Subject: Collaborative arm for our palletising cells

Hello,

We put palletising cells into food and drinks warehouses, run them ourselves and are paid by the pallet, so every repair is ours. We need a six-axis collaborative robot arm, 600 a year.

It must carry 20 kg, gripper included, over a reach of 1777.5 mm, and come back to a place within ±0.2 mm. The base and shoulder should turn at 90°/s or more, the elbow at 130 and the wrist at 160. Our lifting cart takes 70 kg.

The pedestals exist. Their tops are 280 mm square, with two 8 mm pins opposite each other on a 222 mm circle, on a line at right angles to the cable, and four M12 threads on the same circle at 45° to the pins. Only the cable and its connector may overhang. Grippers fit ISO 9409-1-50-6-M6. Our cabinet gives 48 V, 30 A for long and 60 A for two seconds, through a size 6B plug, and is sized for a mean draw of 750 W.

The halls are dusty, with some splashing: IP54, 5 to 40 °C. People work beside the arm without a fence, so ISO 10218-1 applies. After an emergency stop the arm must stay where it is and the gripper must keep its box. No cable may hang outside, where cartons catch it.

One fitter with hand tools should change a drive's electronics on site in half an hour, and a whole joint within a shift.

We can pay 25,000 euros an arm. I know that you are a foundry and machine shop with hand assembly, and that heat treatment has to go out to a contractor. Tooling should pay for itself within the first year's arms.

Please tell us what you would build, and where it falls short.

Regards,
Head of Equipment

The designer's answer:

**What 20 kg at full stretch asks**

The arm works hardest level and straight. With the gripper pointing down, the load alone puts 20 × 9.81 × 1.7775 = 349 N m on the shoulder. The arm's own weight adds an estimated 280, so the shoulder holds about 630 N m. At the elbow the load gives 20 × 9.81 × 0.9275 = 182 N m, and with the forearm's weight about 280. The first wrist axis carries the load at up to 231 mm, which is 45 N m, or about 52 with the hand. With the hand tilted out like that, the load lies 850 + 766 + 231 = 1847 mm from the shoulder, which adds 14 N m there and at the elbow.

Much of the shoulder's work is lifting the arm itself. Every kilogram saved far out counts twice: there, and on the 70 kg cart.

**A chain of equal corners**

The arm has a vertical base axis, three parallel axes, then two for the hand. The links add up to the reach: 850 + 766 + 161.5 = 1777.5 mm.

An in-line wrist with its motors back in the forearm is slimmer. It needs concentric shafts and bevel gears that no other axis shares, and a fault there opens the whole forearm. With an offset wrist every axis can be the same thing: a drive cartridge in a right-angle housing. That suits the price and the fitter.

One cartridge size for all six axes would be simplest. The gear, motor and brake of a shoulder drive weigh about 7.4 kg, though, against 1.3 for a wrist drive. Three large ones in the wrist add 18 kg at 1.6 m or more, so 18 × 9.81 × 1.6 = 283 N m. The shoulder would then need over 900 N m, past its gear's peak. So there are three sizes: large for the base and shoulder, medium for the elbow, small for the wrist.

**Gears without backlash**

A planetary gear with 3 arc minutes of play moves the tool by 1777.5 × 0.00087 = 1.55 mm at full reach. That rules it out against ±0.2 mm. Strain-wave gears cost more but have practically no play, and their hat shape leaves the middle open for cables. Each comes as a unit with its crossed roller bearing.

| | Base, shoulder | Elbow | Wrist |
|---|---|---|---|
| Gear size, ratio | 40, 160:1 | 32, 120:1 | 20, 100:1 |
| Mean / peak limit, N m | 586 / 841 | 281 / 459 | 60 / 107 |
| Worst static load, N m | 645 | 295 | 52 |
| Motor, continuous, N m | 5.5 | 3.2 | 0.8 |
| Top speed, °/s | 110 | 150 | 180 |

With the flexspline held, the ratio is one more than the catalogue's. The shoulder's motor then turns at 110 / 6 × 161 = 2952 rpm, within its 3000; the other two come to about 3030, so they need 1 % over their nominal speed. At 75 % efficiency the shoulder's motor gives 5.5 × 161 × 0.75 = 664 N m by its rating.

The friction brake sits on the motor's shaft, where the gear multiplies it: 5.5 × 161 = 885 N m, or 1.4 times the worst pose. A brake on the output would have to be 161 times as strong. It closes when current goes, so the arm stays put after a stop.

**Couplings that leave no play**

Ten couplings join the links. Axial screws outside the Ø185 skin would need a flange of at least 185 + 2 × 11 = 207 mm, with heads for cartons to catch. Instead a spigot enters a sleeve, and radial M6 cone-point screws hold it under a clip-on band. The seats in the spigot lie 0.35 mm off the screws, so each cone pulls the shoulder tight on the sleeve, with an estimated 1.5 kN. The forearm's root is the hardest case: 16 screws on Ø100 at the elbow's peak, 4 × 459 / (16 × 0.1) = 1150 N on the worst one. One screw per ring stands off its place, so a link goes on in one position only.

**Housings, tubes and foot**

Housings, tubes and base are cast in A356. The housings' yearly numbers are 1200 large, 600 medium and 1800 small, enough for gravity dies. The ledge that holds the cartridge narrows the room from both sides, so it needs a sand core, which high-pressure casting would crush. The castings go out for T6 before machining, so that no bore moves afterwards.

Each tube is sand cast in one with its flared ends. Welding ends to drawn tube would soften the metal beside the joint, where the full bending passes. The upper tube tapers from Ø154 with a 5.5 wall to Ø127 with 4. At the thin end the elbow's peak gives 459,000 / 46,100 = 10 MPa, and at the forearm's Ø108 root 459,000 / 39,800 = 12. Sand-cast A356-T6 bears some 60 in fatigue, so strength doesn't set the size.

The foot is Ø245. Its bolt heads stand in niches, because the washers' spots on the 222 circle already reach Ø244. With the arm over one bolt, the shoulder's peak pulls the opposite one with 841 / 0.222 = 3.8 kN.

The covers are moulded in PC-ABS and lie on closed-cell foam. Solid rubber would push such thin covers open between their screws. Gears, motors, brakes, bearings, seals, encoders and connectors are bought.

**Forty-eight volts through six hollow shafts**

Two power cores and a thin loom run inside, through an 18 mm bore in the large and medium joints and 11.2 in the wrist. Only the loom goes on through the last joint. The cores lie loose, since a jacketed cable won't take a full turn each way over about 120 mm. Grommets hold them at both ends, so the plugs feel no twist.

At its peak torque and speed the shoulder draws 841 × 1.92 / (0.75 × 48) = 45 A before winding losses. The controller keeps all axes together under the cabinet's 60 A. The cabinet has to split the supply into motor, gate, brake and logic rails. A stop then cuts the first three, and the gripper stays on the fourth.

Each joint carries a control board and a power board under its cover. In the three big joints an aluminium bridge leads the transistors' 12 W into the drive's metal, with an estimated rise of 30 K.

**Building it and opening it again**

Each cartridge is built and tested on the bench, then slid into its housing and screwed to the ledge. The joints are coupled from the base outward, with cables threaded at each step. Plugs, covers and bands come last. A board comes out from under one cover. With its cables unplugged under the covers, a joint comes out by two bands and two rings of screws, and a spare for the first or second wrist axis can arrive with its power cores threaded and both plugs on.

**Verdicts**

- Payload: met as a long hold at full stretch, but only on the brakes. Moving it there is to be tested, and with the hand tilted out it can drop. The shoulder's 630 to 645 N m exceed its gear's mean limit of 586, and a closed motor this size may last at only some 470 N m. The elbow's 295 is also over its gear's 281 and its motor's 3.2 × 121 × 0.75 = 290, and the wrist's motor may run warm at 52. The controller limits the acceleration there to keep short moves under the gears' peaks, which is to be tested. A larger hat gear fits neither the shoulder's Ø185 housing nor the elbow's Ø160, so the controller hands long holds to the brakes, which carry 885 N m against the shoulder's 645, and 3.2 × 121 = 387 against the elbow's 295. The gears' mean limits count only turning. With a 5 kg gripper the empty way back takes 645 − 15 × 9.81 × 1.847 = 373 N m at the shoulder, so out and back its cubic mean is ∛((645³ + 373³) / 2) = 543 before acceleration; the elbow's, from 295 and 148, is 244. The shoulder's motor carries √((645² + 373²) / 2) = 527 N m over that cycle, more than the 470 it may last at, so it needs pauses on the brakes to cool. A loaded cycle at full stretch has to be run to set their length. With the hand tilted out, a load centred more than about 50 mm off the flange takes the wrist past its mean limit of 60, so the payload drops. The controller keeps such loads hanging straight down, where their lever stays 161.5 mm.
- Reach: met, 1777.5 mm.
- Repeatability, ±0.2 mm: to be tested.
- Speeds: met by the drives' ratings, 110, 150 and 180°/s against 90, 130 and 160.
- Mass: met, 60 kg against the cart's 70.
- Pedestal: met. The Ø245 foot stands within 280 mm, its hole and slot for the 8 mm pins and its four 13 mm bolt holes lie on the 222 mm circle, and only the connector and its cable overhang.
- Tool face: met, with six M6 threads on a 50 mm circle and a Ø63 spigot.
- Cabinet plug: met in size, 6B. Its contacts, two for 70 A and twelve for 10 A, have to be agreed with the buyer along with the rails.
- 48 V: missed with the cabinet as it stands. It has to split its 48 V into the four rails, with stop contacts in three, and that circuit has to be worked out with the buyer.
- Mean draw of 750 W and the supply's current limits: to be tested.
- IP54 and 5 to 40 °C: to be tested.
- ISO 10218-1: missed so far. At full reach the shoulder can swing the flange at 1.92 × 1.7775 = 3.4 m/s, which with 20 kg can injure someone. The arm needs safety-rated limits on speed and contact force, which contact tests have to set, and the cell a scanner that slows it when people come near. The scanner's distances have to be worked out with the buyer, since it may cost pallets.
- Stop: the arm has brakes on all axes and a rail of its own for the gripper; stopping is to be tested. If the power fails while the loaded arm sinks at full stretch, the shoulder's brake has only 885 − 645 = 240 N m left to halt it, so that stopping distance has to be worked out before the scanner's are set. The gripper's rail stays live only with the cabinet's new circuit, so with the cabinet as it stands the gripper's hold on its box after a stop is missed.
- No outside cable: met on the arm. Outside are only the supply cable at the foot and the gripper's own short lead at the tool socket.
- Service times: to be tested. New power cores in the wrist need a soldering iron, because their plugs don't pass the bore. The life of the twisted cores is also open, and needs a twisting test before release.
- Price and tooling payback: not costed. Parts, work and tools have to be priced against the 25,000 euros and the first 600 arms. Three drive sizes, shared housings, gravity dies and sand-cast tubes serve them.
- Heat treatment: met, by a contractor before machining.

The model below has neither the scanner, nor the safety-rated limits on speed and force, nor the cabinet's circuit for the four rails, nor the control software that hands holds to the brakes, limits acceleration and keeps loads hanging down. I won't release the arm until it has run that loaded cycle, its cores have passed their twisting test and the speed and force limits have passed their contact tests.

design.py (build123d, millimetres) builds the pieces and their assembly, and ends with product, the parts list, where each made piece names the folder of its shop programs. Its other words: bodies: what moves as one, the first standing still; joins: how the copies of a body hold; joints: a tree, each at 0 in the pose drawn; couples: gears, screws, belts and cables; cables: drawn only; order: each copy with the way it comes from, and how far; show: about six seconds of the product at work; stands: false if it is held, hung or bolted down; mounted: what a wall, door or bench holds; yearly: how many are made in a year; spec: the ratings, loads, sizes and flows of such a product; drives: what moves each axis; tools: tool points with their payload. Part 1 of 3:

FILE: design.py
"""Six-axis collaborative arm: 20 kg payload, 1777.5 mm reach, strain-wave joints in three sizes."""
import math
from collections import defaultdict, namedtuple
from functools import cache

from build123d import *


class Sizes:
    """A named list of sizes."""

    def __init__(self, **sizes):
        self.__dict__.update(sizes)


# ---------------------------------------------------------------- chain
SHOULDER_HEIGHT = 216
UPPER_ARM = 850
FOREARM = 766
TOOL_LENGTH = 165  # axis 5 to the tool face
POSE = (61.5, 20, -39.5, -1.5, -89.5, 180)
PAYLOAD = 20

# ---------------------------------------------------------------- screws and fits
Thread = namedtuple("Thread", "pitch core clear head key bore")  # bore: the counterbore for a cap screw
METRIC = {
    2: Thread(0.4, 1.6, 2.4, 3.8, 1.5, 4.3), 2.5: Thread(0.45, 2.05, 2.9, 4.5, 2, 5), 3: Thread(0.5, 2.5, 3.4, 5.5, 2.5, 6),
    4: Thread(0.7, 3.3, 4.5, 7, 3, 8), 5: Thread(0.8, 4.2, 5.5, 8.5, 4, 9.5), 6: Thread(1, 5, 6.6, 10, 5, 11),
}
Ring = namedtuple("Ring", "count circle start d length", defaults=(0,))  # screws or pins on a circle, the first at start degrees
RUN_OUT = 2  # pitches of core hole under a blind thread
SLIP = 0.04  # a turned pilot's clearance, on the diameter
SNUG = 0.02  # the same at the ground pilots that centre a gear
BOND = 0.08  # room for retaining adhesive, on the diameter
PRESS = 0.02
PIN_PLAY = 0.2  # round a pin that only clocks what a pilot centres
LEAD = 0.5  # lead-in chamfers
RING_LEAD = 30  # degrees between the axis and a lead-in that an O-ring passes
GLAND = Sizes(cord=1.5, width=2, depth=1.15)  # every O-ring and its groove: squeezed by 21 to 23 %, filled to 77 %

# ---------------------------------------------------------------- housings and their joints
# A housing stands on its joint's axis (z), the output toward -z, the side port toward +x.
# r, port_r: outside radii; end, port: from the centre to the two seams; crotch: the inner blend; crown, full, equator: the dome.
# seam: (x where the cover's edge starts to rise, its radius); lugs: (x, y, height of the seat) of the cover's screws, on both sides.
# coupling: the radial screws under a band; key: the first of them stands so many degrees off its place; play: the spigot's, as its sleeve is milled or bored.
# tube: the cable tube's diameter and wall; steady: bore, diameter and name of the ball bearing at its end. core: each 48 V core through the joint.
# motor_lead: each phase's lead; lead_x: where the three run down beside the brake; washer: waves, and newtons as fitted.
# The joint's levels (spline ... floor) are measured inward from the seam at the output
LARGE = Sizes(
    name="Large", r=92.5, port_r=92.5, end=116, port=129, wall=8, crotch=20, crown=78, full=1.95, equator=-4, seam=(-40, 147),
    lugs=((78, 33, 42), (28, 68, 7), (-28, 68, -6), (-68, 28, -6)), cover_wall=2.8, cover_screw=(4, 12),
    spigot=140, play=0.08, collar=145, coupling=Ring(24, 140, 3.75, 6, 20), key=7.5, ledge_bore=140, ledge=16, gap_seal=7,
    gear=40, ratio=160, gear_d=170, spline_d=135, flex_d=101.6, race_bore=108, race_split=140, hat_pilot=144, hat_spigot=148,
    spline=8, race=25, hat=55, plate=59, cup=65, seat=73, stack=(74, 98), floor=106,
    output_screws=Ring(16, 122, 0, 6, 40), output_seat=-4, mount_screws=Ring(12, 158, 15, 6, 60), unit_screws=Ring(4, 158, 0, 3, 20),
    output_pin=Ring(1, 122, 11.25, 4, 10), mount_pin=Ring(1, 158, 150, 4, 12), cam_screws=Ring(4, 41, 45, 4, 16),
    tube=(22.225, 2.1), steady=(20, 27, "61704"), shaft_bore=27, nose=32, nose_seal=42, journal=50, bearing_d=65, bearing="61810", washer=(6, 120), shaft_seal=62,
    motor_d=130, air_gap_d=81, turns=6, poles=20, cup_d=137, cup_back_d=130, cup_room=124, motor_nm=5.5, motor_amps=50, motor_lead=4, lead_x=62,
    brake_d=116, brake=17, brake_watts=14, brake_screws=Ring(3, 104, 20, 4, 35), dish=80, web=5,
    rated=586, peak=841, speed=110, core=3.3,
    grams=dict(spline=780, flex=330, cam=620, inner=1340, outer=1560, stator=1400, rotor=500, brake=780, disc=110, bearing=52, steady=6),
)
MEDIUM = Sizes(
    name="Medium", r=80, port_r=80, end=100, port=111, wall=4.5, crotch=18, crown=66, full=1.95, equator=-4, seam=(-33, 125),
    lugs=((57.5, 48.5, 22), (0, 65, -3), (-57, 33, -6)), cover_wall=2.6, cover_screw=(4, 12),
    spigot=116, play=0.08, collar=120, coupling=Ring(16, 116, 3.75, 6, 20), key=7.5, ledge_bore=122, ledge=14, gap_seal=6,
    gear=32, ratio=120, gear_d=142, spline_d=110, flex_d=81.3, race_bore=88, race_split=115, hat_pilot=118, hat_spigot=122,
    spline=7, race=21, hat=45, plate=48.5, cup=53.5, seat=60, stack=(61, 81), floor=88,
    output_screws=Ring(12, 100, 0, 5, 35), output_seat=-5, mount_screws=Ring(12, 132, 15, 5, 50), unit_screws=Ring(4, 132, 0, 3, 16),
    output_pin=Ring(1, 100, 15, 4, 8), mount_pin=Ring(1, 132, 150, 4, 12), cam_screws=Ring(4, 36, 45, 3, 12),
    tube=(22.225, 2.1), steady=(20, 27, "61704"), shaft_bore=24, nose=28, nose_seal=38, journal=45, bearing_d=58, bearing="61809", washer=(6, 170), shaft_seal=55,
    motor_d=115, air_gap_d=81, turns=5, poles=20, cup_d=120, cup_back_d=117, cup_room=111, motor_nm=3.2, motor_amps=36, motor_lead=3.3, lead_x=53.5,
    brake_d=96, brake=14, brake_watts=11, brake_screws=Ring(3, 86, 20, 3, 30), dish=72, web=5,
    rated=281, peak=459, speed=150, core=2.7,
    grams=dict(spline=430, flex=190, cam=320, inner=740, outer=900, stator=830, rotor=460, brake=410, disc=65, bearing=40, steady=6),
)
SMALL = Sizes(
    name="Small", r=51, port_r=51, end=86.5, port=65, wall=4, crotch=10, crown=36, full=2, equator=-8, seam=(-30, 85.5),
    lugs=((33, 33, 11), (-29, 30.5, -10)), cover_wall=2.2, cover_screw=(3, 10),
    spigot=75, play=0.05, collar=78, coupling=Ring(8, 75, 22.5, 6, 12), key=22.5, ledge_bore=77, ledge=9, gap_seal=5,
    gear=20, ratio=100, gear_d=90, spline_d=70, flex_d=50.8, race_bore=54, race_split=73, hat_pilot=75, hat_spigot=77.5,
    spline=5, race=12.5, hat=31, plate=33.5, cup=37.5, seat=42, stack=(43, 56), floor=61,
    output_screws=Ring(16, 62, 11.25, 3, 25), output_seat=-7, mount_screws=Ring(8, 84, 22.5, 3, 35), unit_screws=Ring(4, 83, 0, 2.5, 12),
    output_pin=Ring(1, 62, 22.5, 3, 6), mount_pin=Ring(1, 84, 135, 3, 8), cam_screws=Ring(4, 23.5, 45, 2.5, 8),
    tube=(14.287, 1.55), steady=(12.7, 19.05, "R1212"), shaft_bore=15.5, nose=18, nose_seal=26, journal=30, bearing_d=42, bearing="61806", washer=(4, 90), shaft_seal=40,
    motor_d=70, air_gap_d=45, turns=3.5, poles=14, cup_d=75, cup_back_d=71, cup_room=66, motor_nm=0.8, motor_amps=10, motor_lead=1.8, lead_x=36.5,
    brake_d=66, brake=12, brake_watts=6, brake_screws=Ring(3, 58, 20, 3, 30), dish=46, web=4,
    rated=60, peak=107, speed=180, core=2.2,
    grams=dict(spline=105, flex=55, cam=75, inner=250, outer=290, stator=250, rotor=60, brake=170, disc=25, bearing=26, steady=3),
)
ELBOW = Sizes(  # the forearm's elbow has no motor; its port has a coupling of its own, under a painted band
    name="Elbow", r=80, port_r=64, end=92, port=97, wall=4.5, crotch=14, crown=70, full=2.2, equator=0, seam=(5, 80),
    lugs=((61, 42, 14), (0, 62, -2), (-55, 33, -2)), cover_wall=2.6, cover_screw=(4, 12),
    spigot=100, play=0.08, coupling=Ring(16, 100, 3.75, 6, 12), key=7.5,
)
JOINT_SIZES = (LARGE, MEDIUM, SMALL)

BAND = 10  # width of the bright bands, and length of the sleeves under them
BAND_SHEET = 0.76
BAND_FREE = 50  # a band is rolled so many degrees further than it sits: it grips with over six times what its weight undoes
BAND_EDGE = 0.1  # a band's play at each side
BAND_OPEN = 0.5  # degrees between a band's ends
TURNING_GAP = 0.5
SPIGOT_LENGTH = 13
GROOVE_Z = -10.7  # the middle of a spigot's O-ring, which lies behind the screws
SLEEVE_BACK = 3  # the sleeve's bore runs on so far behind the seam
# A coupling's cone-point screws stand at level in the sleeve, and their seats in the spigot lie draw nearer to its shoulder. At 2.5 N m each cone pulls the
# shoulder on to the sleeve with 1.5 kN; a gear's peak, as bending, takes 1.15 kN off the worst one. Face and cones hold 1000 N m of torque by friction
# in the large size, 540 in the medium and 170 in the small; beyond that the cones bear in their seats. The first screw finds its seat in one position only
CONE = Sizes(level=-5.5, draw=0.35, tip=1.5, pilot=2, pilot_depth=2.6)
SEAM_GAP = 1.0  # between housing and cover
GASKET = 1.5  # closed-cell EPDM foam, self-adhesive
GASKET_INSET = 0.4
GASKET_MARGIN = 0.5  # from the rim's inner edge
COVER_FLOOR = 3  # under a cover screw's head
WELL_PLAY = 0.7  # round a cover screw's head, on the diameter
COVER_WASHER = Sizes(free=0.6, squeezed=0.5)  # seals a cover screw's head
LUG_DEPTH = 12
LUG_SPOT = 1  # the cover's posts stand so deep in the lugs
POST_DRAFT = 0.6
MARK = Sizes(width=0.8, depth=0.4, length=8, start=1.5)  # the zero marks beside the bands

BEARING_WIDTH = 7
STEADY_WIDTH = 4
FIXING = Sizes(rise=2.8, thick=0.85, depth=2.2, recess=4)  # the snap ring on the rear bearing's outer ring, and its recess in the cup; rise and recess on the diameter
SNAP_RING = Sizes(thick=1.5, radial=2.3, groove=1.6, depth=0.6, land=1.5)  # behind its inner ring
SEAL_WIDTH = 5
WASHER = 0.8
PILOT = 1.5
SPLINE_PILOT = 2.5
UNIT_PILOT = 2  # the roller bearing's rings reach so far over the two splines
DISH_DEPTH = 6.5
ENCODER_RING = Sizes(height=6, nose=0.5, screw=(2.5, 4), screw_z=2.2)  # screw_z: from the hub's end
READER = Sizes(width=16, depth=5, height=3.7, gap=0.5, pitch=11, slot=3.2, lead=1.4, screw=(2, 12))
STUDS = Ring(3, 52, 60, 2.5, 6)
STANDOFF = Sizes(height=7, across=5, stud=5, tapped=5.5)
BRAKE_LEAD = Sizes(d=2, angle=112)
SENSOR_LEAD = 1.4  # of the thermistor in a motor's winding
LOOM = 2.8  # the cable with the three light rails and the fieldbus
GROMMET_RIM = 1
OUTLET = Sizes(length=3, head=1.5, rim=2)  # the grommet that grips the cables where they leave a joint or a tube

for j in (*JOINT_SIZES, ELBOW):
    j.sleeve_r = j.port_r - BAND_SHEET
    j.groove_d = j.spigot - j.play - 2 * GLAND.depth
for j in JOINT_SIZES:
    j.cartridge_bore = j.gear_d + SLIP
    j.front_bearing = j.cup + PILOT - BEARING_WIDTH
    j.hub = j.front_bearing - WASHER - 1.7 - SEAL_WIDTH
    j.rotor_seat = j.journal + 4
    j.brake_seat, j.brake_flats, j.encoder_seat = j.journal - 2, j.journal - 5, j.journal - 6
    j.cam_web = j.cam_screws.length - 2 * j.cam_screws.d
    j.unit_seat = j.seat - j.unit_screws.d - 0.3
    j.back = j.floor + BEARING_WIDTH
    j.cap = j.back + j.brake
    j.cap_top = j.cap + DISH_DEPTH + j.web
    j.motor_ring_d, j.output_ring_d = j.encoder_seat + 10, round(j.steady[0]) + 12
    j.reader_y = j.motor_ring_d / 2 + READER.gap + READER.depth / 2
    j.tube_ends = (OUTLET.length - SPIGOT_LENGTH, j.cap_top + ENCODER_RING.height)
    j.mouth = round(j.tube[0] - 2 * j.tube[1])
    j.reader_level = j.cap + DISH_DEPTH - READER.height / 2 - 0.3
    j.lanes = (*((j.core, side * (j.core / 2 + 0.25), j.core / 2 + 0.5) for side in (1, -1)), (LOOM, 0, -LOOM / 2 - 0.3))  # (diameter, x, y) of each cable through the joint

# ---------------------------------------------------------------- boards
BOARD = 1.6
BOARD_HOLE = 2.7
MEZZANINE = (-15, 0)  # the plug between a joint's two boards
PLUG = Sizes(pitch=1.27, rows=10, pin=0.4, width=3.4, header=2.5, pins=5.5, socket=4.4, tails=5.5, tail=0.2)
SIGNAL_PLUG = 7  # height of a small plug over its board
# Keyed power plugs, their poles in a row along y. socket: its height; mated: to the top of the plug, whose leads leave it sideways, outlet under the top.
XT60 = Sizes(name="XT60", poles=2, pitch=7.2, width=16, thick=8.2, socket=16, nose=8, mated=30, outlet=3, pin=4.5, amps=60, grams=4)
MR60 = Sizes(name="MR60", poles=3, pitch=6.4, width=21, thick=8.2, socket=16, nose=8, mated=30, outlet=3, pin=3.6, amps=60, grams=5)
XT30 = Sizes(name="XT30", poles=2, pitch=5, width=10.2, thick=5.2, socket=10.7, nose=6, mated=20, outlet=2, pin=1.8, amps=30, grams=1)
MR30 = Sizes(name="MR30", poles=3, pitch=3.5, width=13.4, thick=5.2, socket=10.7, nose=6, mated=20, outlet=2, pin=1.8, amps=30, grams=1.5)
# sockets: where each plug stands on the board (x, y); shift: of its outline, along x; flat: where that is cut off, for the motor's leads
# centre: the hole lets the bus plug through with its elbow off, so that a board comes off with the cable left in the joint
# studs: those that carry a power board. The high power board stands on three points, one stud and the heat bridge's two legs, so that no screw bends it
# under its ceramic capacitors; its other two stud holes let the key through to the control board's screws
CONTROL_BOARD = Sizes(d=62, shift=0, flat=None, centre=18, sockets=dict(output_encoder=(0, 25.5), motor_encoder=(-16.5, 19.5)))
HIGH_POWER_BOARD = Sizes(name="High power board", d=102, shift=5, flat=51, centre=18, studs=STUDS._replace(count=1, start=180), bus=XT60, motor=MR60, sockets=dict(
    through=(41, 22), port=(41, -22), motor=(39, 0), loom_through=(-13, -22), loom_port=(-13, 22), brake=(-13, 36), sensor=(6, -43)))
LOW_POWER_BOARD = Sizes(name="Low power board", d=68, shift=0, flat=None, centre=16, studs=STUDS, bus=XT30, motor=MR30, sockets=dict(
    through=(24.5, 14.5), port=(24.5, -14.5), motor=(28, 0), loom_through=(0, -20), loom_port=(0, 20), brake=(0, 28), sensor=(0, -28)))
TOOL_BOARD = Sizes(d=60, shift=0, flat=None, centre=14, sockets=dict(loom=(-11, -18), tool=(3, -19), button=(2, 19)))
LARGE.power_board = MEDIUM.power_board = HIGH_POWER_BOARD
SMALL.power_board = LOW_POWER_BOARD
# The heat bridge stands on the encoder cap, astride the control board, and lies under the high power board's transistors.
BRIDGE = Sizes(x=25.7, width=19, length=78, span=56, shelf=3, height=2 * STANDOFF.height + BOARD, pad=0.5, pad_free=0.6, screw=(3, 25), screw_y=35)
for j in JOINT_SIZES:
    j.notch = (j.brake_d / 2 - j.power_board.motor.thick, j.power_board.motor.width + 2)  # for the motor's leads and their plug: where it starts, and its width

# ---------------------------------------------------------------- base
BASE = Sizes(
    d=245, foot=18.5, waist=55, blend=36, height=SHOULDER_HEIGHT - LARGE.end, room=172, draft=1.5,
    bolts=Ring(4, 222, 45, 13), niche_floor=18, niche_back=95, niche_r=8, niche_mouth=45, spot=22, spot_depth=0.8,
    pin=8.02, pin_depth=12, pin_well=10, slot_extra=3,
    flat=111.5, pad_width=96, pad_top=66, socket_z=38, window=(52, 34), socket_holes=(70, 32),
    pocket_r=(99, 113), pocket_angles=((7, 27), (63, 87.5), (92.5, 117), (153, 173)), pocket_depth=38, pad_pocket_depth=15, pocket_roof=6, pocket_corner=3.5,
    recess=6, plate_d=188, plate=1.52, ear=4, plate_screws=Ring(6, 191, 30, 3, 8), gasket_bore=176, gasket=1.5, squeezed=1,
)
CONNECTOR = Sizes(flange=(82, 43, 5), body=(56, 38, 29), insert=(44, 27, 37), lever_x=29.5, lever_reach=47, screw=(4, 12))  # size 6B bulkhead housing

# ---------------------------------------------------------------- tubes
# A tube's end: its rim and flare rise from the shoulder. d, wall: the tube's, behind the flare; bore: of its spigot.
SHOULDER_END = Sizes(joint=LARGE, rim=6, flare=21, d=154, wall=5.5, bore=122)
ELBOW_END = Sizes(joint=MEDIUM, rim=6, flare=17, d=127, wall=4, bore=99)
ROOT_END = Sizes(joint=ELBOW, rim=6, flare=19, d=108, wall=5, bore=84)
WRIST_END = Sizes(joint=SMALL, rim=5, flare=12, d=93, wall=4, bore=60)
BEAD = 1  # a rim stands so far proud of its band
CROSS_BAR = Sizes(width=28, thick=7)  # in each end, for the cables' grommet
UPPER_TUBE = Sizes(ends=(SHOULDER_END, ELBOW_END), cables=LARGE, span=UPPER_ARM - LARGE.port - MEDIUM.port - 2 * BAND)
FOREARM_TUBE = Sizes(ends=(ROOT_END, WRIST_END), cables=MEDIUM, span=FOREARM - ELBOW.port - SMALL.port - 2 * BAND)

# ---------------------------------------------------------------- tool end
FLANGE = Sizes(  # ISO 9409-1-50-6-M6
    spigot=63, rise=6, recess=31.5, recess_depth=6, threads=Ring(6, 50, 30, 6, 10), pin=Ring(1, 50, 0, 6, 6),
    d=97, play=0.1, thick=11, o_ring=63, screws=Ring(4, 76, 45, 6, 16), dowel=Ring(1, 78, 270, 4, 10),
)
FLANGE.screw_seat = -FLANGE.rise - FLANGE.screws.d - LEAD
TOOL = Sizes(
    length=TOOL_LENGTH - SMALL.end - FLANGE.rise, room=62, ledge=-22, ledge_bore=40,
    flat=46.5, flat_width=15, button_z=-51, button_thread=(12, 1), socket_z=-51, socket_thread=(8, 1),
)


# ================================================================ helpers
UP = (Align.CENTER, Align.CENTER, Align.MIN)
DOWN = (Align.CENTER, Align.CENTER, Align.MAX)
CUT = Mode.SUBTRACT


def polar(r, degrees, z=0):
    return r * math.cos(math.radians(degrees)), r * math.sin(math.radians(degrees)), z


def angles(ring):
    return [ring.start + 360 * k / ring.count for k in range(ring.count)]


def coupling_seats(j, r, z):
    """The places of a coupling's screws at radius r."""
    first, *others = angles(j.coupling)
    return [radial(r, a, z) for a in (first + j.key, *others)]


def spots(ring, z=0, flip=False):
    """The places of a ring at height z; flipped, their z points down."""
    return [Location(polar(ring.circle / 2, a, z), (180 * flip, 0, 0)) for a in angles(ring)]


def radial(r, degrees, z):
    """A place whose z points away from the axis."""
    return Location(Plane(polar(r, degrees, z), x_dir=(0, 0, 1), z_dir=polar(1, degrees)))


def half_section(*corners):
    """The sketch of a turned piece from its corners (diameter, z), or (diameter, z, chamfer)."""
    points, out = [Vector(c[0] / 2, c[1]) for c in corners], []
    for k, (corner, p) in enumerate(zip(corners, points)):
        sides = (points[k - 1], points[(k + 1) % len(points)])
        out += [p + (q - p).normalized() * corner[2] for q in sides] if len(corner) > 2 else [p]
    with BuildSketch(Plane.XZ) as sketch:
        Polygon(*out, align=None)
    return sketch.sketch


@cache
def blind_hole(d, depth, point=0.18):
    """A drilled hole down from z = 0, with the drill's point."""
    with BuildPart() as hole:
        revolve(half_section((0, 0.5), (d, 0.5), (d, -depth), (0, -depth - point * d)), Axis.Z)
    return hole.part


@cache
def tapped_hole(d, depth):
    """A blind thread down from z = 0, with its run-out."""
    core, bottom = METRIC[d].core, depth + RUN_OUT * METRIC[d].pitch
    with BuildPart() as hole:
        revolve(half_section((0, 0.5), (d, 0.5), (d, -depth), (core, -depth), (core, -bottom), (0, -bottom - 0.18 * core)), Axis.Z)
    return hole.part


@cache
def counterbored_hole(d, grip, head):
    """A cap screw's hole: its head bears on z = 0."""
    t = METRIC[d]
    with BuildPart() as hole:
        revolve(half_section((0, head), (t.bore, head), (t.bore, 0), (t.clear, 0), (t.clear, -grip), (0, -grip)), Axis.Z)
    return hole.part


# ================================================================ the skin of the housings
def within(h, x, z, k, wall):
    """Whether (x, z) lies in the housing's side outline where that has shrunk to k of its size, as it does toward the flanks."""
    r, p, low, blend = (h.r - wall) * k, (h.port_r - wall) * k, h.equator * k, h.crotch + wall
    if z > low and x < h.crown * k:
        return ((h.crown * k - x) / (r + h.crown * k)) ** h.full + ((z - low) / (p - low)) ** h.full <= 1
    if x <= r or z >= -p:
        return x >= -r and z <= p
    return x < r + blend and z > -p - blend and math.hypot(r + blend - x, p + blend + z) >= blend


def skin_section(h, degrees, wall, steps=32):
    """One section of the elbow, in a plane that fans out from its inner corner."""
    corner, way = Vector(h.port, 0, -h.end), Vector(-math.cos(math.radians(degrees)), 0, math.sin(math.radians(degrees)))
    widest = min(h.port / max(-way.X, 1e-9), h.end / max(way.Z, 1e-9))
    along = max((corner + way * widest).X / h.port, 0)
    half = h.r + (h.port_r - h.r) * along * along * (2 - along) - wall
    points = []
    for turn in (2 * math.pi * k / steps for k in range(steps)):
        near, far = widest, widest + 4 * h.r if math.cos(turn) > 0 else 0
        for _ in range(32 if abs(math.cos(turn)) > 1e-6 else 0):
            s = (near + far) / 2
            near, far = (s, far) if within(h, h.port + way.X * s, way.Z * s - h.end, abs(math.cos(turn)), wall) else (near, s)
        points.append(corner + way * near + Vector(0, half * math.sin(turn), 0))
    at = lambda k: points[k % steps]
    slope = lambda k: ((at(k + 1) - at(k - 1)) * 8 - at(k + 2) + at(k - 2)) / 12
    n = steps // 4
    return Wire([Edge.make_spline([at(a + k) for k in range(n + 1)], [slope(a), slope(a + n)], parameters=list(range(n + 1)), scale=False) for a in range(0, steps, n)])


@cache
def skin(h, wall=0, sections=19):
    """The rounded right-angle body that housing and cover are cut from; with a wall, the room inside it."""
    return Solid.make_loft([skin_section(h, 90 * k / (sections - 1), wall) for k in range(sections)])


@cache
def above_seam(h, lift=0):
    """All that lies on the cover's side of the seam, lifted off the housing's rim."""
    x, radius = h.seam
    top, left = h.equator + radius, -h.r - 40
    with BuildPart() as side:
        with BuildSketch(Plane.XZ):
            with BuildLine():
                Polyline((x + radius - lift, top), (left, top), (left, h.equator + lift), (x, h.equator + lift))
                CenterArc((x, top), radius - lift, 270, 90)
            make_face()
        extrude(amount=h.r + 40, both=True)
    return side.part


def lugs(h):
    """Each cover screw's seat."""
    return [(x, side * y, z) for x, y, z in h.lugs for side in (1, -1)]


def post_d(h):
    return METRIC[h.cover_screw[0]].bore + 3


def side_port(h, beyond=BAND):
    """The place of the side port's face: z points out of it."""
    return Location(Plane((h.port + beyond, 0, 0), x_dir=(0, 0, 1), z_dir=(1, 0, 0)))


ELBOW_SLEEVE = Location((0, 0, -ELBOW.end - BAND), (180, 0, 180))


@cache
def housing_room(h):
    """The cored room of a housing, between the ledge for its joint and the plate behind its port"""
    with BuildPart() as room:
        add(skin(h, h.wall))
        with Locations((h.port - SLEEVE_BACK, 0, 0)):
            Box(40, 3 * h.r, 4 * h.r, align=(Align.MIN, Align.CENTER, Align.CENTER), mode=CUT)
        with Locations((0, 0, (SLEEVE_BACK if h is ELBOW else h.seat + h.ledge) - h.end)):
            Cylinder(h.r - 1, h.end, align=DOWN, mode=CUT)
        for x, y, z in lugs(h):
            outward = math.degrees(math.atan2(y, min(x, 0)))
            with BuildSketch(Plane.XY.offset(z + LUG_SPOT)):
                with Locations(Location((x, y), outward) * Pos(h.r / 2 - h.cover_screw[0], 0)):
                    RectangleRounded(h.r, post_d(h) + 3.5, 3)
            extrude(amount=-LUG_DEPTH, mode=CUT)
    return room.part


@cache
def sleeve_cuts(j):
    """The bore and the tapped holes of a coupling sleeve whose face is z = 0"""
    slope = math.tan(math.radians(RING_LEAD))
    with BuildPart() as cuts:
        revolve(half_section((0, 1), (j.spigot + 2 * (LEAD + slope), 1), (j.spigot, -LEAD / slope), (j.spigot, -BAND - SLEEVE_BACK - 0.5), (0, -BAND - SLEEVE_BACK - 0.5)), Axis.Z)
        with Locations(*coupling_seats(j, j.port_r, CONE.level)):
            Cylinder(j.coupling.d / 2, j.port_r - j.spigot / 2 + 2, align=DOWN)
    return cuts.part


@cache
def cone_seat(d):
    """A drilled and countersunk seat down from z = 0."""
    with BuildPart() as seat:
        revolve(half_section((0, 0.3), (d + 0.6, 0.3), (CONE.pilot, (CONE.pilot - d) / 2), (CONE.pilot, -CONE.pilot_depth), (0, -CONE.pilot_depth - 0.3 * CONE.pilot)), Axis.Z)
    return seat.part


@cache
def spigot_cuts(j):
    """The O-ring's groove and the screws' seats of a spigot whose shoulder is z = 0"""
    low, high = GROOVE_Z - GLAND.width / 2, GROOVE_Z + GLAND.width / 2
    with BuildPart() as cuts:
        revolve(half_section((j.groove_d, low), (j.spigot + 2, low), (j.spigot + 2, high), (j.groove_d, high)), Axis.Z)
        with Locations(*coupling_seats(j, (j.spigot - j.play) / 2, CONE.level + CONE.draw)):
            add(cone_seat(j.coupling.d))
    return cuts.part


def face_groove(bore, z):
    """The section of an O-ring's groove in a face that looks down from z"""
    outer = bore + 2 * GLAND.width
    return half_section((bore, z), (outer, z), (outer, z + GLAND.depth), (bore, z + GLAND.depth))


def zero_marks(h):
    """Where the zero marks lie: x runs along each, z out of the skin."""
    on_port = Pos(h.port - MARK.start - MARK.length / 2, 0, h.port_r)
    return [on_port, radial(h.r, 180, MARK.start + MARK.length / 2 - h.end + TURNING_GAP)]


@cache
def zero_mark():
    with BuildPart() as mark:
        with BuildSketch(Plane.XY.offset(-MARK.depth)):
            SlotOverall(MARK.length, MARK.width)
        extrude(amount=1.5)
    return mark.part


# ================================================================ housings, covers, bands
def make_housing(j):
    """Cast housing of a joint: the cartridge goes in from the output end and is screwed to the ledge."""
    seat = j.seat - j.end
    with BuildPart() as housing:
        add(skin(j))
        add(housing_room(j), mode=CUT)
        add(above_seam(j), mode=CUT)
        with Locations(side_port(j)):
            Cylinder(j.sleeve_r, BAND, align=DOWN)
            add(sleeve_cuts(j), mode=CUT)
        face = TURNING_GAP - j.end
        revolve(half_section(  # the cartridge's bore
            (0, face - 2), (2 * j.r + 4, face - 2), (2 * j.r + 4, face), (j.cartridge_bore, face, LEAD), (j.cartridge_bore, seat),
            (j.ledge_bore, seat), (j.ledge_bore, seat + j.ledge + 0.5), (0, seat + j.ledge + 0.5)), Axis.Z, mode=CUT)
        with Locations(*spots(j.mount_screws, seat)):
            Cylinder(j.mount_screws.d / 2, j.ledge + 0.5, align=UP, mode=CUT)
        with Locations(*spots(j.mount_pin, seat)):
            Cylinder((j.mount_pin.d + PIN_PLAY) / 2, j.ledge + 0.5, align=UP, mode=CUT)
        with Locations(*lugs(j)):
            Cylinder(post_d(j) / 2 + 0.25, LUG_SPOT + 0.5, align=UP, mode=CUT)
            Cylinder(j.cover_screw[0] / 2, LUG_DEPTH, align=DOWN, mode=CUT)
        with Locations(*zero_marks(j)):
            add(zero_mark(), mode=CUT)
    return housing.part


def make_forearm_elbow():
    """Cast elbow between joint 3's output and the forearm, with a sleeve for each."""
    h = ELBOW
    with BuildPart() as elbow:
        add(skin(h))
        add(housing_room(h), mode=CUT)
        add(above_seam(h), mode=CUT)
        for j, sleeve in ((MEDIUM, ELBOW_SLEEVE), (h, side_port(h))):
            with Locations(sleeve):
                Cylinder(j.sleeve_r, BAND, align=DOWN)
                add(sleeve_cuts(j), mode=CUT)
        with Locations(*lugs(h)):
            Cylinder(post_d(h) / 2 + 0.25, LUG_SPOT + 0.5, align=UP, mode=CUT)
            Cylinder(h.cover_screw[0] / 2, LUG_DEPTH, align=DOWN, mode=CUT)
    return elbow.part


@cache
def cover_posts(h, holes=False):
    """The posts that reach down from a cover to the lugs, or the screws' wells in them."""
    t, lean = METRIC[h.cover_screw[0]], 2 * math.tan(math.radians(POST_DRAFT))
    posts = []
    for x, y, z in lugs(h):
        high = h.port_r + 12 - z
        corners = [(t.clear, 0), (t.clear, COVER_FLOOR), (t.head + WELL_PLAY, COVER_FLOOR), (t.head + WELL_PLAY + lean * high, high)] if holes else [(post_d(h), 0), (post_d(h) + lean * high, high)]
        with BuildPart() as post:
            revolve(half_section((0, 0), *corners, (0, high)), Axis.Z)
        posts.append(Pos(x, y, z) * post.part)
    return posts


@cache
def cover_room(h):
    with BuildPart() as room:
        add(skin(h, h.cover_wall))
        add(cover_posts(h), mode=CUT)
    return room.part


def make_cover(h):
    """Moulded cover over a housing's outer corner."""
    with BuildPart() as keep:
        add(above_seam(h, SEAM_GAP))
        for x, y, z in lugs(h):
            with Locations((x, y, z - 0.5)):
                Cylinder(post_d(h) / 2 + 0.5, 30, align=UP)
    with BuildPart() as cover:
        add(skin(h))
        add(cover_room(h), mode=CUT)
        add(keep.part, mode=Mode.INTERSECT)
        add(cover_posts(h, holes=True), mode=CUT)
    return cover.part


def make_gasket(h):
    """Foam gasket, cut flat and stuck on a housing's rim. It is soft enough to leave the cover its shape, which squeezes it by a third, until its posts stand on the lugs."""
    with BuildPart() as shell:
        add(skin(h, GASKET_INSET))
        add(skin(h, h.wall - GASKET_MARGIN), mode=CUT)
        add(above_seam(h), mode=Mode.INTERSECT)
    rim = Shell(shell.faces().filter_by(GeomType.BSPLINE, reverse=True))
    with BuildPart() as gasket:
        add(Solid.thicken(rim, -GASKET))
    return gasket.part


def make_band(j):
    """Open spring band that clips over a sleeve and hides its screws."""
    inner, low, high = 2 * j.sleeve_r - SLIP, BAND_EDGE, BAND - BAND_EDGE
    with BuildPart() as band:
        revolve(half_section((inner, low), (inner + 2 * BAND_SHEET, low), (inner + 2 * BAND_SHEET, high), (inner, high)), Axis.Z, 360 - BAND_OPEN)
    return band.part


# ================================================================ base
@cache
def base_blank(stock=0):
    """The outside of the base as it is cast: foot, cone, connector pad, bolt niches and the wells over the pin holes."""
    b, lean, top = BASE, math.tan(math.radians(BASE.draft)), BASE.height - BAND
    with BuildPart() as blank:
        with BuildSketch(Plane.XZ) as outline:
            neck = [(LARGE.r - 0.01 * (BAND + stock), b.height + stock), (0, b.height + stock)] if stock else [(0, top)]
            Polygon((0, -stock), (b.d / 2 + 0.01 * stock, -stock), (b.d / 2 - 0.01 * b.foot, b.foot), (LARGE.r + 0.01 * (top - b.waist), b.waist), *[(LARGE.r, top)] * (not stock), *neck, align=None)
            fillet(outline.vertices().filter_by_position(Axis.Y, b.waist - 1, b.waist + 1), b.blend)
        revolve(axis=Axis.Z)
        with BuildSketch(Plane.XY.offset(1)):
            with Locations((0, b.flat - 15)):
                Rectangle(b.pad_width, 40)
        extrude(amount=b.pad_top - 1, taper=b.draft)
        with BuildSketch(Plane.YZ):
            Polygon((b.flat + stock * 1.7, -2), (b.flat + stock * 0.8, b.pad_top + 1), (b.d, b.pad_top + 1), (b.d, -2), align=None)
        extrude(amount=b.d / 2, both=True, mode=CUT)
        with BuildSketch(Plane.XY.offset(b.niche_floor)) as niche:
            reach = b.d / 2 + 6
            with PolarLocations(0, b.bolts.count, b.bolts.start):
                Polygon((b.niche_back - 5.5, 0), (reach, -b.niche_mouth / 2 - 6), (reach, b.niche_mouth / 2 + 6), align=None)
            fillet([v for v in niche.vertices() if math.hypot(v.X, v.Y) < b.niche_back], b.niche_r)
        extrude(amount=b.height, taper=-0.6, mode=CUT)
        with Locations((b.bolts.circle / 2, 0, b.pin_depth), (-b.bolts.circle / 2, 0, b.pin_depth)):
            Cone(b.pin_well / 2 - 0.4, b.pin_well / 2 - 0.4 + 40 * lean, 40, align=UP, mode=CUT)
    return blank.part


def pocket_outline(first, last, z, inset):
    """A pocket under the foot, between two angles; those behind the connector's flat are narrower."""
    inner, outer = BASE.pocket_r[0] + inset, (BASE.flat - 4 if 45 < first < 135 else BASE.pocket_r[1]) - inset
    first, last = first + math.degrees(inset / outer), last - math.degrees(inset / outer)
    with BuildSketch(Plane.XY.offset(z)) as pocket:
        with BuildLine():
            arcs = [CenterArc((0, 0), r, first, last - first) for r in (inner, outer)]
            Line(arcs[0] @ 0, arcs[1] @ 0)
            Line(arcs[0] @ 1, arcs[1] @ 1)
        make_face()
        fillet(pocket.vertices(), BASE.pocket_corner - inset)
    return pocket.sketch


@cache
def base_hollows():
    """The room inside the base and the eight pockets under its foot, whose roofs follow the cone"""
    b, lean, top = BASE, math.tan(math.radians(BASE.draft)), BASE.height - BAND - SLEEVE_BACK
    with BuildPart() as hollows:
        for first, last in [(a + half, c + half) for a, c in b.pocket_angles for half in (0, 180)]:
            loft([pocket_outline(first, last, z, lean * z) for z in (-3, b.pad_pocket_depth if 45 < first < 135 else b.pocket_depth)], ruled=True)
        roof = [(d, z - 1.6 * b.pocket_roof) for d, z in ((b.d, b.foot), (2 * LARGE.r, b.waist))]
        revolve(half_section((0, -4), (b.d, -4), *roof, (0, roof[1][1])), Axis.Z, mode=Mode.INTERSECT)
        revolve(half_section((0, -3), (b.room, -3), (b.room - 2 * lean * top, top, 5), (0, top)), Axis.Z)
    return hollows.part


def plate_outline(play=0):
    """The bottom plate, with an ear at each screw."""
    with BuildSketch() as outline:
        Circle(BASE.plate_d / 2 + play)
        with Locations(*spots(BASE.plate_screws)):
            Circle(BASE.ear + play)
    return outline.sketch


SOCKET_PLACE = Location(Plane((0, BASE.flat, BASE.socket_z), x_dir=(1, 0, 0), z_dir=(0, 1, 0)))
BASE_SLEEVE = Location((0, 0, BASE.height), (0, 0, 90))
BASE_MARK = radial(LARGE.r, 270, BASE.height - BAND - MARK.start - MARK.length / 2)


def make_base():
    """Flared foot for four M12 bolts and two 8 mm pins, with the connector's flat at the back."""
    b = BASE
    with BuildPart() as base:
        add(base_blank())
        add(base_hollows(), mode=CUT)
        with Locations(BASE_SLEEVE):
            Cylinder(LARGE.sleeve_r, BAND, align=DOWN)
            add(sleeve_cuts(LARGE), mode=CUT)
        extrude(plate_outline(1), b.recess, mode=CUT)
        with Locations(*spots(b.plate_screws, b.recess, flip=True)):
            add(tapped_hole(b.plate_screws.d, b.plate_screws.length), mode=CUT)
        with Locations(*spots(b.bolts)):
            Cylinder(b.bolts.d / 2, b.foot + 1, align=UP, mode=CUT)
        with Locations(*spots(b.bolts, b.niche_floor - b.spot_depth)):
            Cylinder(b.spot / 2, b.spot_depth + 1, align=UP, mode=CUT)
        with BuildSketch():
            with Locations((b.bolts.circle / 2, 0)):
                Circle(b.pin / 2)
            with Locations((-b.bolts.circle / 2, 0)):
                SlotCenterToCenter(b.slot_extra, b.pin)
        extrude(amount=b.pin_depth + 0.5, mode=CUT)
        with BuildSketch(Plane(SOCKET_PLACE)):
            RectangleRounded(*b.window, 7)
        extrude(amount=b.room / 2 - b.flat - 8, mode=CUT)
        with Locations(SOCKET_PLACE):
            with GridLocations(*b.socket_holes, 2, 2):
                add(tapped_hole(CONNECTOR.screw[0], 9), mode=CUT)
        with Locations(BASE_MARK):
            add(zero_mark(), mode=CUT)
    return base.part


def make_bottom_plate():
    with BuildPart() as plate:
        extrude(plate_outline(), BASE.plate)
        with Locations(*spots(BASE.plate_screws)):
            Hole(METRIC[BASE.plate_screws.d].clear / 2)
    return plate.part


def make_base_gasket():
    """Flat ring of closed-cell EPDM foam over the bottom plate, soft enough to stay squeezed between the screws"""
    with BuildPart() as gasket:
        extrude(plate_outline(), BASE.gasket)
        Hole(BASE.gasket_bore / 2)
        with Locations(*spots(BASE.plate_screws)):
            Hole(METRIC[BASE.plate_screws.d].clear / 2)
    return gasket.part


def make_connector():
    """Size 6B bulkhead housing; its gasket, its two modules and the locking lever are drawn in one with it"""
    c = CONNECTOR
    with BuildPart() as connector:
        for (width, height, length), corner in ((c.flange, 4), (c.body, 7), (c.insert, 2)):
            with BuildSketch():
                RectangleRounded(width, height, corner)
            extrude(amount=length)
        with BuildSketch():
            RectangleRounded(*c.insert[:2], 2)
        extrude(amount=-8)
        with Locations((0, 0, c.insert[2])):
            with GridLocations(11, 12, 3, 2):
                Cylinder(2, 6, align=DOWN, mode=CUT)
        with Locations((0, 0, 19)):
            Cylinder(4, 2 * c.lever_x + 2, rotation=(0, 90, 0))
        with BuildSketch(Plane.YZ.offset(c.lever_x), Plane.YZ.offset(-c.lever_x)):
            Polygon((7, 13), (7, c.lever_reach - 12), (-8, c.lever_reach), (-32, c.lever_reach - 6), (-32, c.lever_reach - 16), (-8, 24), (-7, 13), align=None)
        extrude(amount=1, both=True)
        with Locations((0, -31, c.lever_reach - 11)):
            Box(2 * c.lever_x, 2, 10)
        with GridLocations(*BASE.socket_holes, 2, 2):
            Cylinder(METRIC[c.screw[0]].clear / 2, c.flange[2], align=UP, mode=CUT)
    return connector.part


# ================================================================ tubes
def tube_ends(t):
    """Each end with the place of its shoulder, whose z points into the tube."""
    return list(zip(t.ends, (Location(), Location((0, 0, t.span), (180, 0, 0)))))


def tube_half(t, draw):
    """The half section from the axis to an outline that draw(end) gives as curves, from each end's tip inward."""
    with BuildSketch(Plane.XZ) as section:
        with BuildLine():
            near, far = draw(t.ends[0]), Location((0, t.span), (180, 0, 0)) * draw(t.ends[1])
            add([near, far])
            Line(near @ 1, far @ 1)
            Polyline(near @ 0, (0, (near @ 0).Y), (0, (far @ 0).Y), far @ 0)
        make_face()
    return section.sketch


def end_outside(e, stock=0):
    """Spigot, rim and flare; the casting has stock on the spigot and the shoulder, and draft on its flat faces."""
    r, spigot, tip = e.joint.port_r + BEAD, (e.joint.spigot - e.joint.play) / 2 + stock, -SPIGOT_LENGTH - stock
    blend, lean = min(r - e.d / 2 - 2, e.flare - e.rim), 0.12 * bool(stock)
    corners = [(spigot - LEAD, tip), (spigot, tip + LEAD)] if not stock else [(e.bore / 2, tip - lean * (spigot - e.bore / 2)), (spigot, tip)]
    with BuildLine(mode=Mode.PRIVATE) as line:
        rim = Polyline(*corners, (spigot, -stock - lean * (r - spigot)), (r, -stock), (r, e.rim - 1.5))
        edge = SagittaArc(rim @ 1, (r - 1.5, e.rim), -0.4)
        land = Line(edge @ 1, (e.d / 2 + blend, e.rim + 0.1))
        SagittaArc(land @ 1, (e.d / 2, e.rim + blend), 0.27 * blend)
    return Wire(line.edges())


def end_inside(e, beyond=1):
    """The cored bore, from beyond the spigot's tip"""
    with BuildLine(mode=Mode.PRIVATE) as line:
        Polyline((e.bore / 2, -SPIGOT_LENGTH - beyond), (e.bore / 2, 1), (e.d / 2 - e.wall, e.flare))
    return Wire(line.edges())


def tube_room(t, beyond=1, stock=0):
    """The room inside a tube, less the bar across each end"""
    with BuildPart() as room:
        revolve(tube_half(t, lambda e: end_inside(e, beyond)), Axis.Z)
        for e, shoulder in tube_ends(t):
            with Locations(shoulder * Pos(0, 0, CROSS_BAR.thick - SPIGOT_LENGTH)):
                Box(CROSS_BAR.width, e.joint.spigot, CROSS_BAR.thick + stock, align=DOWN, mode=CUT)
    return room.part


def make_tube(t):
    """Tapered link, cast in one with its flared ends; both spigots are machined on the casting."""
    with BuildPart() as tube:
        revolve(tube_half(t, end_outside), Axis.Z)
        add(tube_room(t), mode=CUT)
        for e, shoulder in tube_ends(t):
            with Locations(shoulder):
                add(spigot_cuts(e.joint), mode=CUT)
                Cylinder(t.cables.mouth / 2, SPIGOT_LENGTH + 1, align=DOWN, mode=CUT)
    return tube.part


# ================================================================ a joint's made pieces
def make_output_flange(j):
    """Turns with the circular spline; its spigot goes into the next link's sleeve."""
    tube = j.tube[0]
    spigot, top = j.spigot - j.play, j.spline + SPLINE_PILOT
    with BuildPart() as flange:
        revolve(half_section(
            (j.mouth, -SPIGOT_LENGTH, LEAD), (spigot, -SPIGOT_LENGTH, LEAD), (spigot, 0), (j.collar, 0, LEAD), (j.collar, top, LEAD),
            (j.spline_d, top, LEAD), (j.spline_d, j.spline), (j.nose_seal, j.spline, LEAD), (j.nose_seal, j.spline - SEAL_WIDTH), (j.nose + 3, j.spline - SEAL_WIDTH),
            (j.nose + 3, j.spline - SEAL_WIDTH - 1), (tube + BOND, j.spline - SEAL_WIDTH - 1, LEAD), (tube + BOND, j.tube_ends[0]), (j.mouth, j.tube_ends[0])), Axis.Z)
        with Locations(*spots(j.output_screws, j.output_seat, flip=True)):
            add(counterbored_hole(j.output_screws.d, j.spline - j.output_seat + 0.5, SPIGOT_LENGTH), mode=CUT)
        add(spigot_cuts(j), mode=CUT)
        with Locations(*spots(j.output_pin, j.spline)):
            add(blind_hole(j.output_pin.d - PRESS, j.output_pin.length / 2 + 0.6), mode=CUT)
    return flange.part


def make_cable_tube(j):
    """Carries the cables through the joint, and the output's angle back to its encoder; its end is turned down for a ball bearing and the encoder's hub."""
    (d, wall), (front, back), seat, shoulder = j.tube, j.tube_ends, j.steady[0] - SNUG / 2, j.cap_top - STEADY_WIDTH
    with BuildPart() as tube:
        revolve(half_section((d - 2 * wall, front, 0.3), (d, front, 0.3), (d, shoulder), (seat, shoulder), (seat, back, 0.2), (d - 2 * wall, back, 0.2)), Axis.Z)
    return tube.part


def make_bearing_plate(j):
    """Closes the motor toward the gear, with the front bearing and the grease seal."""
    hat, stator, outer, hub = j.hat_pilot - SNUG, j.motor_d + BOND - SLIP, j.gear_d - 0.4, j.bearing_d + 5
    shoulder = j.front_bearing - WASHER
    with BuildPart() as plate:
        revolve(half_section(
            (j.shaft_seal, j.hub, LEAD), (hub, j.hub, LEAD), (hub, j.plate - 1.2), (hat, j.plate - 1.2, 0.3), (hat, j.plate), (outer, j.plate, 0.3), (outer, j.cup, 0.3),
            (stator, j.cup), (stator, j.cup + PILOT, LEAD), (j.bearing_d, j.cup + PILOT, LEAD), (j.bearing_d, shoulder), (j.bearing_d - 6, shoulder),
            (j.bearing_d - 6, j.hub + SEAL_WIDTH), (j.shaft_seal, j.hub + SEAL_WIDTH)), Axis.Z)
        for ring in (j.mount_screws, j.unit_screws):
            with Locations(*spots(ring, j.plate)):
                Hole(METRIC[ring.d].clear / 2)
    return plate.part


def lead_notch(j):
    """The outline of the notch in a cup's back."""
    start, width = j.notch
    with BuildSketch(Plane.XY.offset(j.stack[1] + 2)) as notch:
        with Locations((start, 0)):
            RectangleRounded(30, width, 3.5, align=(Align.MIN, Align.CENTER))
    return notch.sketch


def make_motor_cup(j):
    """Holds the stator and the rear bearing, which the brake on its back clamps. The motor's leads leave by an open notch, inside the ledge's bore."""
    bore, outer, top, recess = j.motor_d + BOND, j.gear_d - 0.4, j.back + 1, j.bearing_d + FIXING.recess
    with BuildPart() as cup:
        revolve(half_section(
            (bore, j.cup, LEAD), (outer, j.cup, 0.3), (outer, j.seat, LEAD), (j.cup_d, j.seat), (j.cup_d, j.stack[1] + 2, LEAD), (j.cup_back_d, j.stack[1] + 2),
            (j.cup_back_d, top, LEAD), (j.brake_d, top, 0.3), (j.brake_d, j.back), (recess, j.back, 0.3), (recess, j.back - FIXING.depth), (j.bearing_d, j.back - FIXING.depth, 0.3),
            (j.bearing_d, j.floor, 0.3), (j.cup_room, j.floor), (j.cup_room, j.stack[1]), (bore, j.stack[1])), Axis.Z)
        with Locations(*spots(j.mount_screws, j.cup)):
            Cylinder(METRIC[j.mount_screws.d].clear / 2, j.seat - j.cup, align=UP, mode=CUT)
        with Locations(*spots(j.mount_pin, j.cup)):
            Cylinder((j.mount_pin.d - PRESS) / 2, j.seat - j.cup, align=UP, mode=CUT)
        with Locations(*spots(j.unit_screws, j.unit_seat)):
            add(counterbored_hole(j.unit_screws.d, j.seat - j.cup, j.seat - j.unit_seat + 0.5), mode=CUT)
        with Locations(*spots(j.brake_screws, j.floor)):
            Cylinder(j.brake_screws.d / 2, BEARING_WIDTH, align=UP, mode=CUT)
        extrude(lead_notch(j), top - j.stack[1], mode=CUT)
    return cup.part


def make_rotor_shaft(j):
    """Hollow shaft from the wave generator to the motor's encoder, with a snap ring's groove behind the rear bearing and two flats for the brake's hub."""
    nose, journal, seat, tail = j.nose - SNUG, j.journal + PRESS / 2, j.rotor_seat - BOND, j.encoder_seat - SLIP
    front, shoulder, end = j.spline - SEAL_WIDTH, j.front_bearing + BEARING_WIDTH, j.cap + ENCODER_RING.height
    groove, land = j.journal - 2 * SNAP_RING.depth, j.back + SNAP_RING.groove
    with BuildPart() as shaft:
        revolve(half_section(
            (j.shaft_bore, front), (nose, front, LEAD), (nose, j.race), (journal, j.race, LEAD), (journal, shoulder), (seat, shoulder), (seat, j.stack[0] - 2),
            (seat + 5, j.stack[0] - 2), (seat + 5, j.stack[0]), (seat, j.stack[0]), (seat, j.floor, LEAD), (journal, j.floor),
            (journal, j.back), (groove, j.back), (groove, land), (journal, land), (journal, land + SNAP_RING.land, LEAD),
            (j.brake_seat - SLIP, land + SNAP_RING.land), (j.brake_seat - SLIP, j.cap, LEAD), (tail, j.cap), (tail, end, LEAD), (j.shaft_bore, end)), Axis.Z)
        with Locations((0, 0, j.cap - j.brake / 2)):
            with PolarLocations((j.brake_flats - SLIP) / 2, 2):
                Box(5, j.journal, j.brake, align=(Align.MIN, Align.CENTER, Align.MIN), mode=CUT)
        with Locations(*spots(j.cam_screws, j.race, flip=True)):
            add(tapped_hole(j.cam_screws.d, 2 * j.cam_screws.d + 1.5), mode=CUT)
    return shaft.part


def bridge_screws(z=0):
    return [Pos(BRIDGE.x, side * BRIDGE.screw_y, z) for side in (1, -1)]

def reader_screws(j):
    return [(side * READER.pitch / 2, j.reader_y) for side in (1, -1)]


def make_encoder_cap(j):
    """Stands on the brake; carries both read heads, the cable tube's bearing and the boards."""
    under = j.cap + DISH_DEPTH
    with BuildPart() as cap:
        revolve(half_section(
            (j.dish, j.cap, LEAD), (j.brake_d, j.cap, LEAD), (j.brake_d, j.cap_top, LEAD), (j.steady[1], j.cap_top, 0.3), (j.steady[1], under), (j.dish, under)), Axis.Z)
        if j.power_board is HIGH_POWER_BOARD:
            with Locations(*bridge_screws()):
                Hole(BRIDGE.screw[0] / 2, j.cap_top + 1)
        with Locations(*spots(j.brake_screws, j.cap)):
            Hole(METRIC[j.brake_screws.d].clear / 2)
        with Locations(*spots(STUDS, j.cap)):
            Hole(STUDS.d / 2)
        with Locations(*reader_screws(j)):
            Hole(METRIC[2].clear / 2)
        with Locations((0, j.dish / 2 - 1, j.reader_level + READER.slot / 2)):  # an open slot: the lead is laid in with its plug on
            Box(READER.slot, j.brake_d / 2, DISH_DEPTH, align=(Align.CENTER, Align.MIN, Align.MAX), mode=CUT)
    return cap.part


def make_heat_bridge():
    """Leads the transistors' heat through the cap and the brake's body into the housing: with pad and vias 2.5 K a watt, 30 K at the 12 W with which the shoulder holds its load."""
    b = BRIDGE
    with BuildPart() as bridge:
        with Locations((b.x, 0, 0)):
            Box(b.width, b.length, b.height, align=UP)
            Box(b.width, b.span, b.height - b.pad - b.shelf, align=UP, mode=CUT)
        with Locations((b.x, 0, b.height)):
            Box(b.width, b.span, b.pad, align=DOWN, mode=CUT)
        with Locations(*bridge_screws()):
            Hole(METRIC[b.screw[0]].clear / 2)
    return bridge.part


def power_plugs(b):
    return (("motor", b.motor), ("port", b.bus), ("through", b.bus)) if "motor" in b.sockets else ()


def make_board(b):
    """A round board on three supports, open in the middle for the cables."""
    with BuildPart() as board:
        with Locations((b.shift, 0)):
            Cylinder(b.d / 2, BOARD, align=UP)
        Hole(b.centre / 2)
        with Locations(*spots(STUDS)):
            Hole(BOARD_HOLE / 2)
        for use, p in power_plugs(b):
            with Locations(b.sockets[use]):
                with Locations(*((0, y) for y in poles(p))):
                    Hole(p.pin / 2)
        if b is HIGH_POWER_BOARD:
            split(bisect_by=Plane.YZ.offset(b.flat), keep=Keep.BOTTOM)
            with Locations(*bridge_screws()):
                Hole(METRIC[BRIDGE.screw[0]].clear / 2)
    return board.part


# ================================================================ a joint's bought pieces
def make_circular_spline(j):
    with BuildPart() as spline:
        revolve(half_section((j.flex_d + 0.4, j.spline), (j.spline_d - SNUG, j.spline, 0.3), (j.spline_d - SNUG, j.race, 0.3), (j.flex_d + 0.4, j.race)), Axis.Z)
        with Locations(*spots(j.output_screws, j.spline)):
            Hole(METRIC[j.output_screws.d].clear / 2)
        with Locations(*spots(j.output_pin, j.spline)):
            Hole((j.output_pin.d + PIN_PLAY) / 2)
    return spline.part


def flex_bore(j):
    return j.flex_d - j.gear / 16


def make_flexspline(j):
    """Hat-shaped: toothed rim, thin barrel, diaphragm, and a flange whose spigot centres it in the roller bearing. It is drawn round, and both splines without teeth"""
    bore, barrel, outer = flex_bore(j), flex_bore(j) + j.gear / 30, j.gear_d - 0.4
    with BuildPart() as flex:
        revolve(half_section(
            (bore, j.spline + 1), (j.flex_d, j.spline + 1), (j.flex_d, j.race), (barrel, j.race + 1), (barrel, j.hat + 0.2), (j.hat_pilot, j.hat + 0.2), (j.hat_pilot, j.hat - UNIT_PILOT),
            (j.hat_spigot - SNUG, j.hat - UNIT_PILOT, 0.3), (j.hat_spigot - SNUG, j.hat), (outer, j.hat), (outer, j.plate), (j.hat_pilot, j.plate), (j.hat_pilot, j.hat + 0.9), (bore, j.hat + 0.9)), Axis.Z)
        for ring in (j.mount_screws, j.unit_screws):
            with Locations(*spots(ring, j.hat)):
                Hole(METRIC[ring.d].clear / 2)
    return flex.part


def make_wave_generator(j):
    """The cam in its thin ball bearing."""
    outer, front, ball = flex_bore(j) - 0.2, j.spline + 1, j.gear / 4.5
    path, web = outer - ball - j.gear / 12, j.race - j.cam_web
    with BuildPart() as cam:
        revolve(half_section((j.nose, web), (j.cam_screws.circle + 2.6 * j.cam_screws.d, web), (j.cam_screws.circle + 2.6 * j.cam_screws.d, front),
                             (path - 0.8 * ball, front), (path - 0.8 * ball, j.race), (j.nose, j.race)), Axis.Z)
        revolve(half_section((path + 0.8 * ball, front), (outer, front), (outer, j.race), (path + 0.8 * ball, j.race)), Axis.Z)
        with Locations((0, 0, (front + j.race) / 2)):
            with PolarLocations(path / 2, 17, 5):
                Sphere(ball / 2)
        with Locations(*spots(j.cam_screws, j.race)):
            Hole(METRIC[j.cam_screws.d].clear / 2)
    return cam.part


def make_roller_ring(j, inner):
    """A ring of the crossed roller bearing, with the recess that centres its spline; the rollers are drawn with the inner one."""
    split, middle, v = j.race_split - 0.1 * inner, (j.race + j.hat) / 2, j.gear / 10
    track = [(split, middle - v), (split + 1.2 * v, middle), (split, middle + v)]
    with BuildPart() as ring:
        if inner:
            revolve(half_section((j.race_bore, j.race), (j.spline_d, j.race), (j.spline_d, j.race - UNIT_PILOT, 0.3), (split, j.race - UNIT_PILOT), *track,
                                 (split, j.hat - 0.5), (j.race_bore, j.hat - 0.5)), Axis.Z)
            with Locations(*spots(j.output_screws, j.race)):
                Cylinder(j.output_screws.d / 2, 2.5 * j.output_screws.d, align=UP, mode=CUT)
        else:
            floor = j.hat - UNIT_PILOT - 0.3
            revolve(half_section((j.gear_d - SNUG, j.race, 0.3), (split, j.race), *track, (split, floor), (j.hat_spigot, floor), (j.hat_spigot, j.hat, 0.3), (j.gear_d - SNUG, j.hat, 0.3)), Axis.Z)
            with Locations(*spots(j.mount_screws, j.race)):
                Hole(METRIC[j.mount_screws.d].clear / 2)
            with Locations(*spots(j.unit_screws, j.hat)):
                Cylinder(j.unit_screws.d / 2, 9, align=DOWN, mode=CUT)
    return ring.part


def make_bearing_ring(bore, d, width, inner, snap_ring=False):
    """A ring of a thin-section ball bearing; the balls are drawn with the outer one, and so is its snap ring."""
    split, seat, groove = bore + 0.4 * (d - bore) - 0.1 * inner, bore if inner else d, (d - bore) / 10
    low = width - FIXING.depth
    rim = [(seat, low + FIXING.thick), (seat + FIXING.rise, low + FIXING.thick), (seat + FIXING.rise, low), (seat, low)] * snap_ring
    with BuildPart() as ring:
        revolve(half_section((seat, 0, 0.2), (split, 0), (split, 0.3 * width), (split - groove, width / 2), (split, 0.7 * width), (split, width), (seat, width, 0.2), *rim), Axis.Z)
    return ring.part


def make_rotor_bearing(j, inner, fixed=False):
    """The rear bearing is fixed both ways and takes the wave generator's thrust, 420 N at the largest gear's peak; the front one floats."""
    return make_bearing_ring(j.journal, j.bearing_d, BEARING_WIDTH, inner, fixed and not inner)


def make_snap_ring(j):
    bore = j.journal - 2 * SNAP_RING.depth
    with BuildPart() as ring:
        revolve(half_section((bore, 0), (bore + 2 * SNAP_RING.radial, 0), (bore + 2 * SNAP_RING.radial, SNAP_RING.thick), (bore, SNAP_RING.thick)), Axis.Z, 352)
    return ring.part


def make_wave_washer(j):
    """Preloads the floating bearing: 0.5 strip, 1.6 high when free; drawn as a plain ring, as high as it is pressed"""
    with BuildPart() as washer:
        Cylinder(j.bearing_d / 2 - 0.2, WASHER, align=UP)
        Hole(j.bearing_d / 2 - 2.8)
    return washer.part


def make_lip_seal(shaft, bore, width):
    """Rotary shaft seal, its lip toward +z; its steel ring is drawn in one with the rubber"""
    with BuildPart() as seal:
        revolve(half_section((shaft + 1, 0), (bore + 0.25, 0, 0.4), (bore + 0.25, width), (bore - 2, width), (bore - 2, 1.2), (shaft + 3, 1.2),
                             (shaft + 2, width - 0.6), (shaft - 0.3, width - 1), (shaft - 0.3, width - 1.8)), Axis.Z)
    return seal.part


def make_stator(j):
    """Laminated stack with its potted end turns."""
    (front, back), bore, turns = j.stack, j.air_gap_d + 0.8, j.cup_room - 2
    with BuildPart() as stator:
        revolve(half_section((bore, front), (bore + 3, front), (bore + 3, front - j.turns, 1), (turns, front - j.turns, 1), (turns, front), (j.motor_d, front), (j.motor_d, back),
                             (turns, back), (turns, back + j.turns, 1), (bore + 3, back + j.turns, 1), (bore + 3, back), (bore, back)), Axis.Z)
        with Locations((0, 0, front)):
            with PolarLocations(bore / 2, j.poles - 2):
                Box(2.4, 1.6, back - front, align=UP, mode=CUT)
    return stator.part


def make_rotor(j):
    """Steel ring with its magnets."""
    front, back = j.stack
    with BuildPart() as rotor:
        revolve(half_section((j.rotor_seat, front, 0.3), (j.air_gap_d - 0.8, front), (j.air_gap_d - 0.8, back), (j.rotor_seat, back, 0.3)), Axis.Z)
        with Locations((0, 0, front)):
            with PolarLocations(j.air_gap_d / 2, j.poles):
                Box(5, 1.2, back - front, align=UP, mode=CUT)
    return rotor.part


def brake_lining(j):
    """The friction disc's diameter and the heights of its two faces."""
    return j.brake_screws.circle - 3 * j.brake_screws.d, j.cap - 4.5, j.cap - 2


def make_brake(j):
    """Magnet, sprung armature and end plate."""
    (lining, low, high), bore, outer = brake_lining(j), j.journal + 7, j.brake_d - SLIP
    with BuildPart() as brake:
        revolve(half_section((bore, j.back), (outer, j.back, 0.3), (outer, j.cap), (j.dish - SLIP, j.cap), (j.dish - SLIP, j.cap + 1, 0.3), (bore, j.cap + 1),
                             (bore, high + 0.1), (lining + 1, high + 0.1), (lining + 1, low - 0.1), (bore, low - 0.1)), Axis.Z)
        with Locations(*spots(j.brake_screws, j.back)):
            Hole(METRIC[j.brake_screws.d].clear / 2)
    return brake.part


def make_brake_disc(j):
    """Friction disc on a hub that slips over two flats, and is kept there by the encoder's ring. The disc floats on the hub's teeth, and is drawn in one with it"""
    (lining, low, high), hub, foot = brake_lining(j), j.journal + 5, j.cap - j.brake / 2
    with BuildPart() as disc:
        revolve(half_section((0, foot), (hub, foot), (hub, low), (lining, low), (lining, high), (hub, high), (hub, j.cap), (0, j.cap)), Axis.Z)
        with BuildSketch(Plane.XY.offset(foot)):
            Circle(j.brake_seat / 2)
            Rectangle(j.brake_flats, j.journal, mode=Mode.INTERSECT)
        extrude(amount=j.brake, mode=CUT)
    return disc.part


def ring_sizes(j, output):
    """An encoder ring's bore and diameter, and the place of its set screw's tip."""
    e = ENCODER_RING
    if output:
        return j.steady[0], j.output_ring_d, radial((j.steady[0] - SNUG / 2) / 2, 270, e.height - e.screw_z)
    return j.encoder_seat, j.motor_ring_d, radial((j.encoder_seat - SLIP) / 2, 270, e.screw_z)
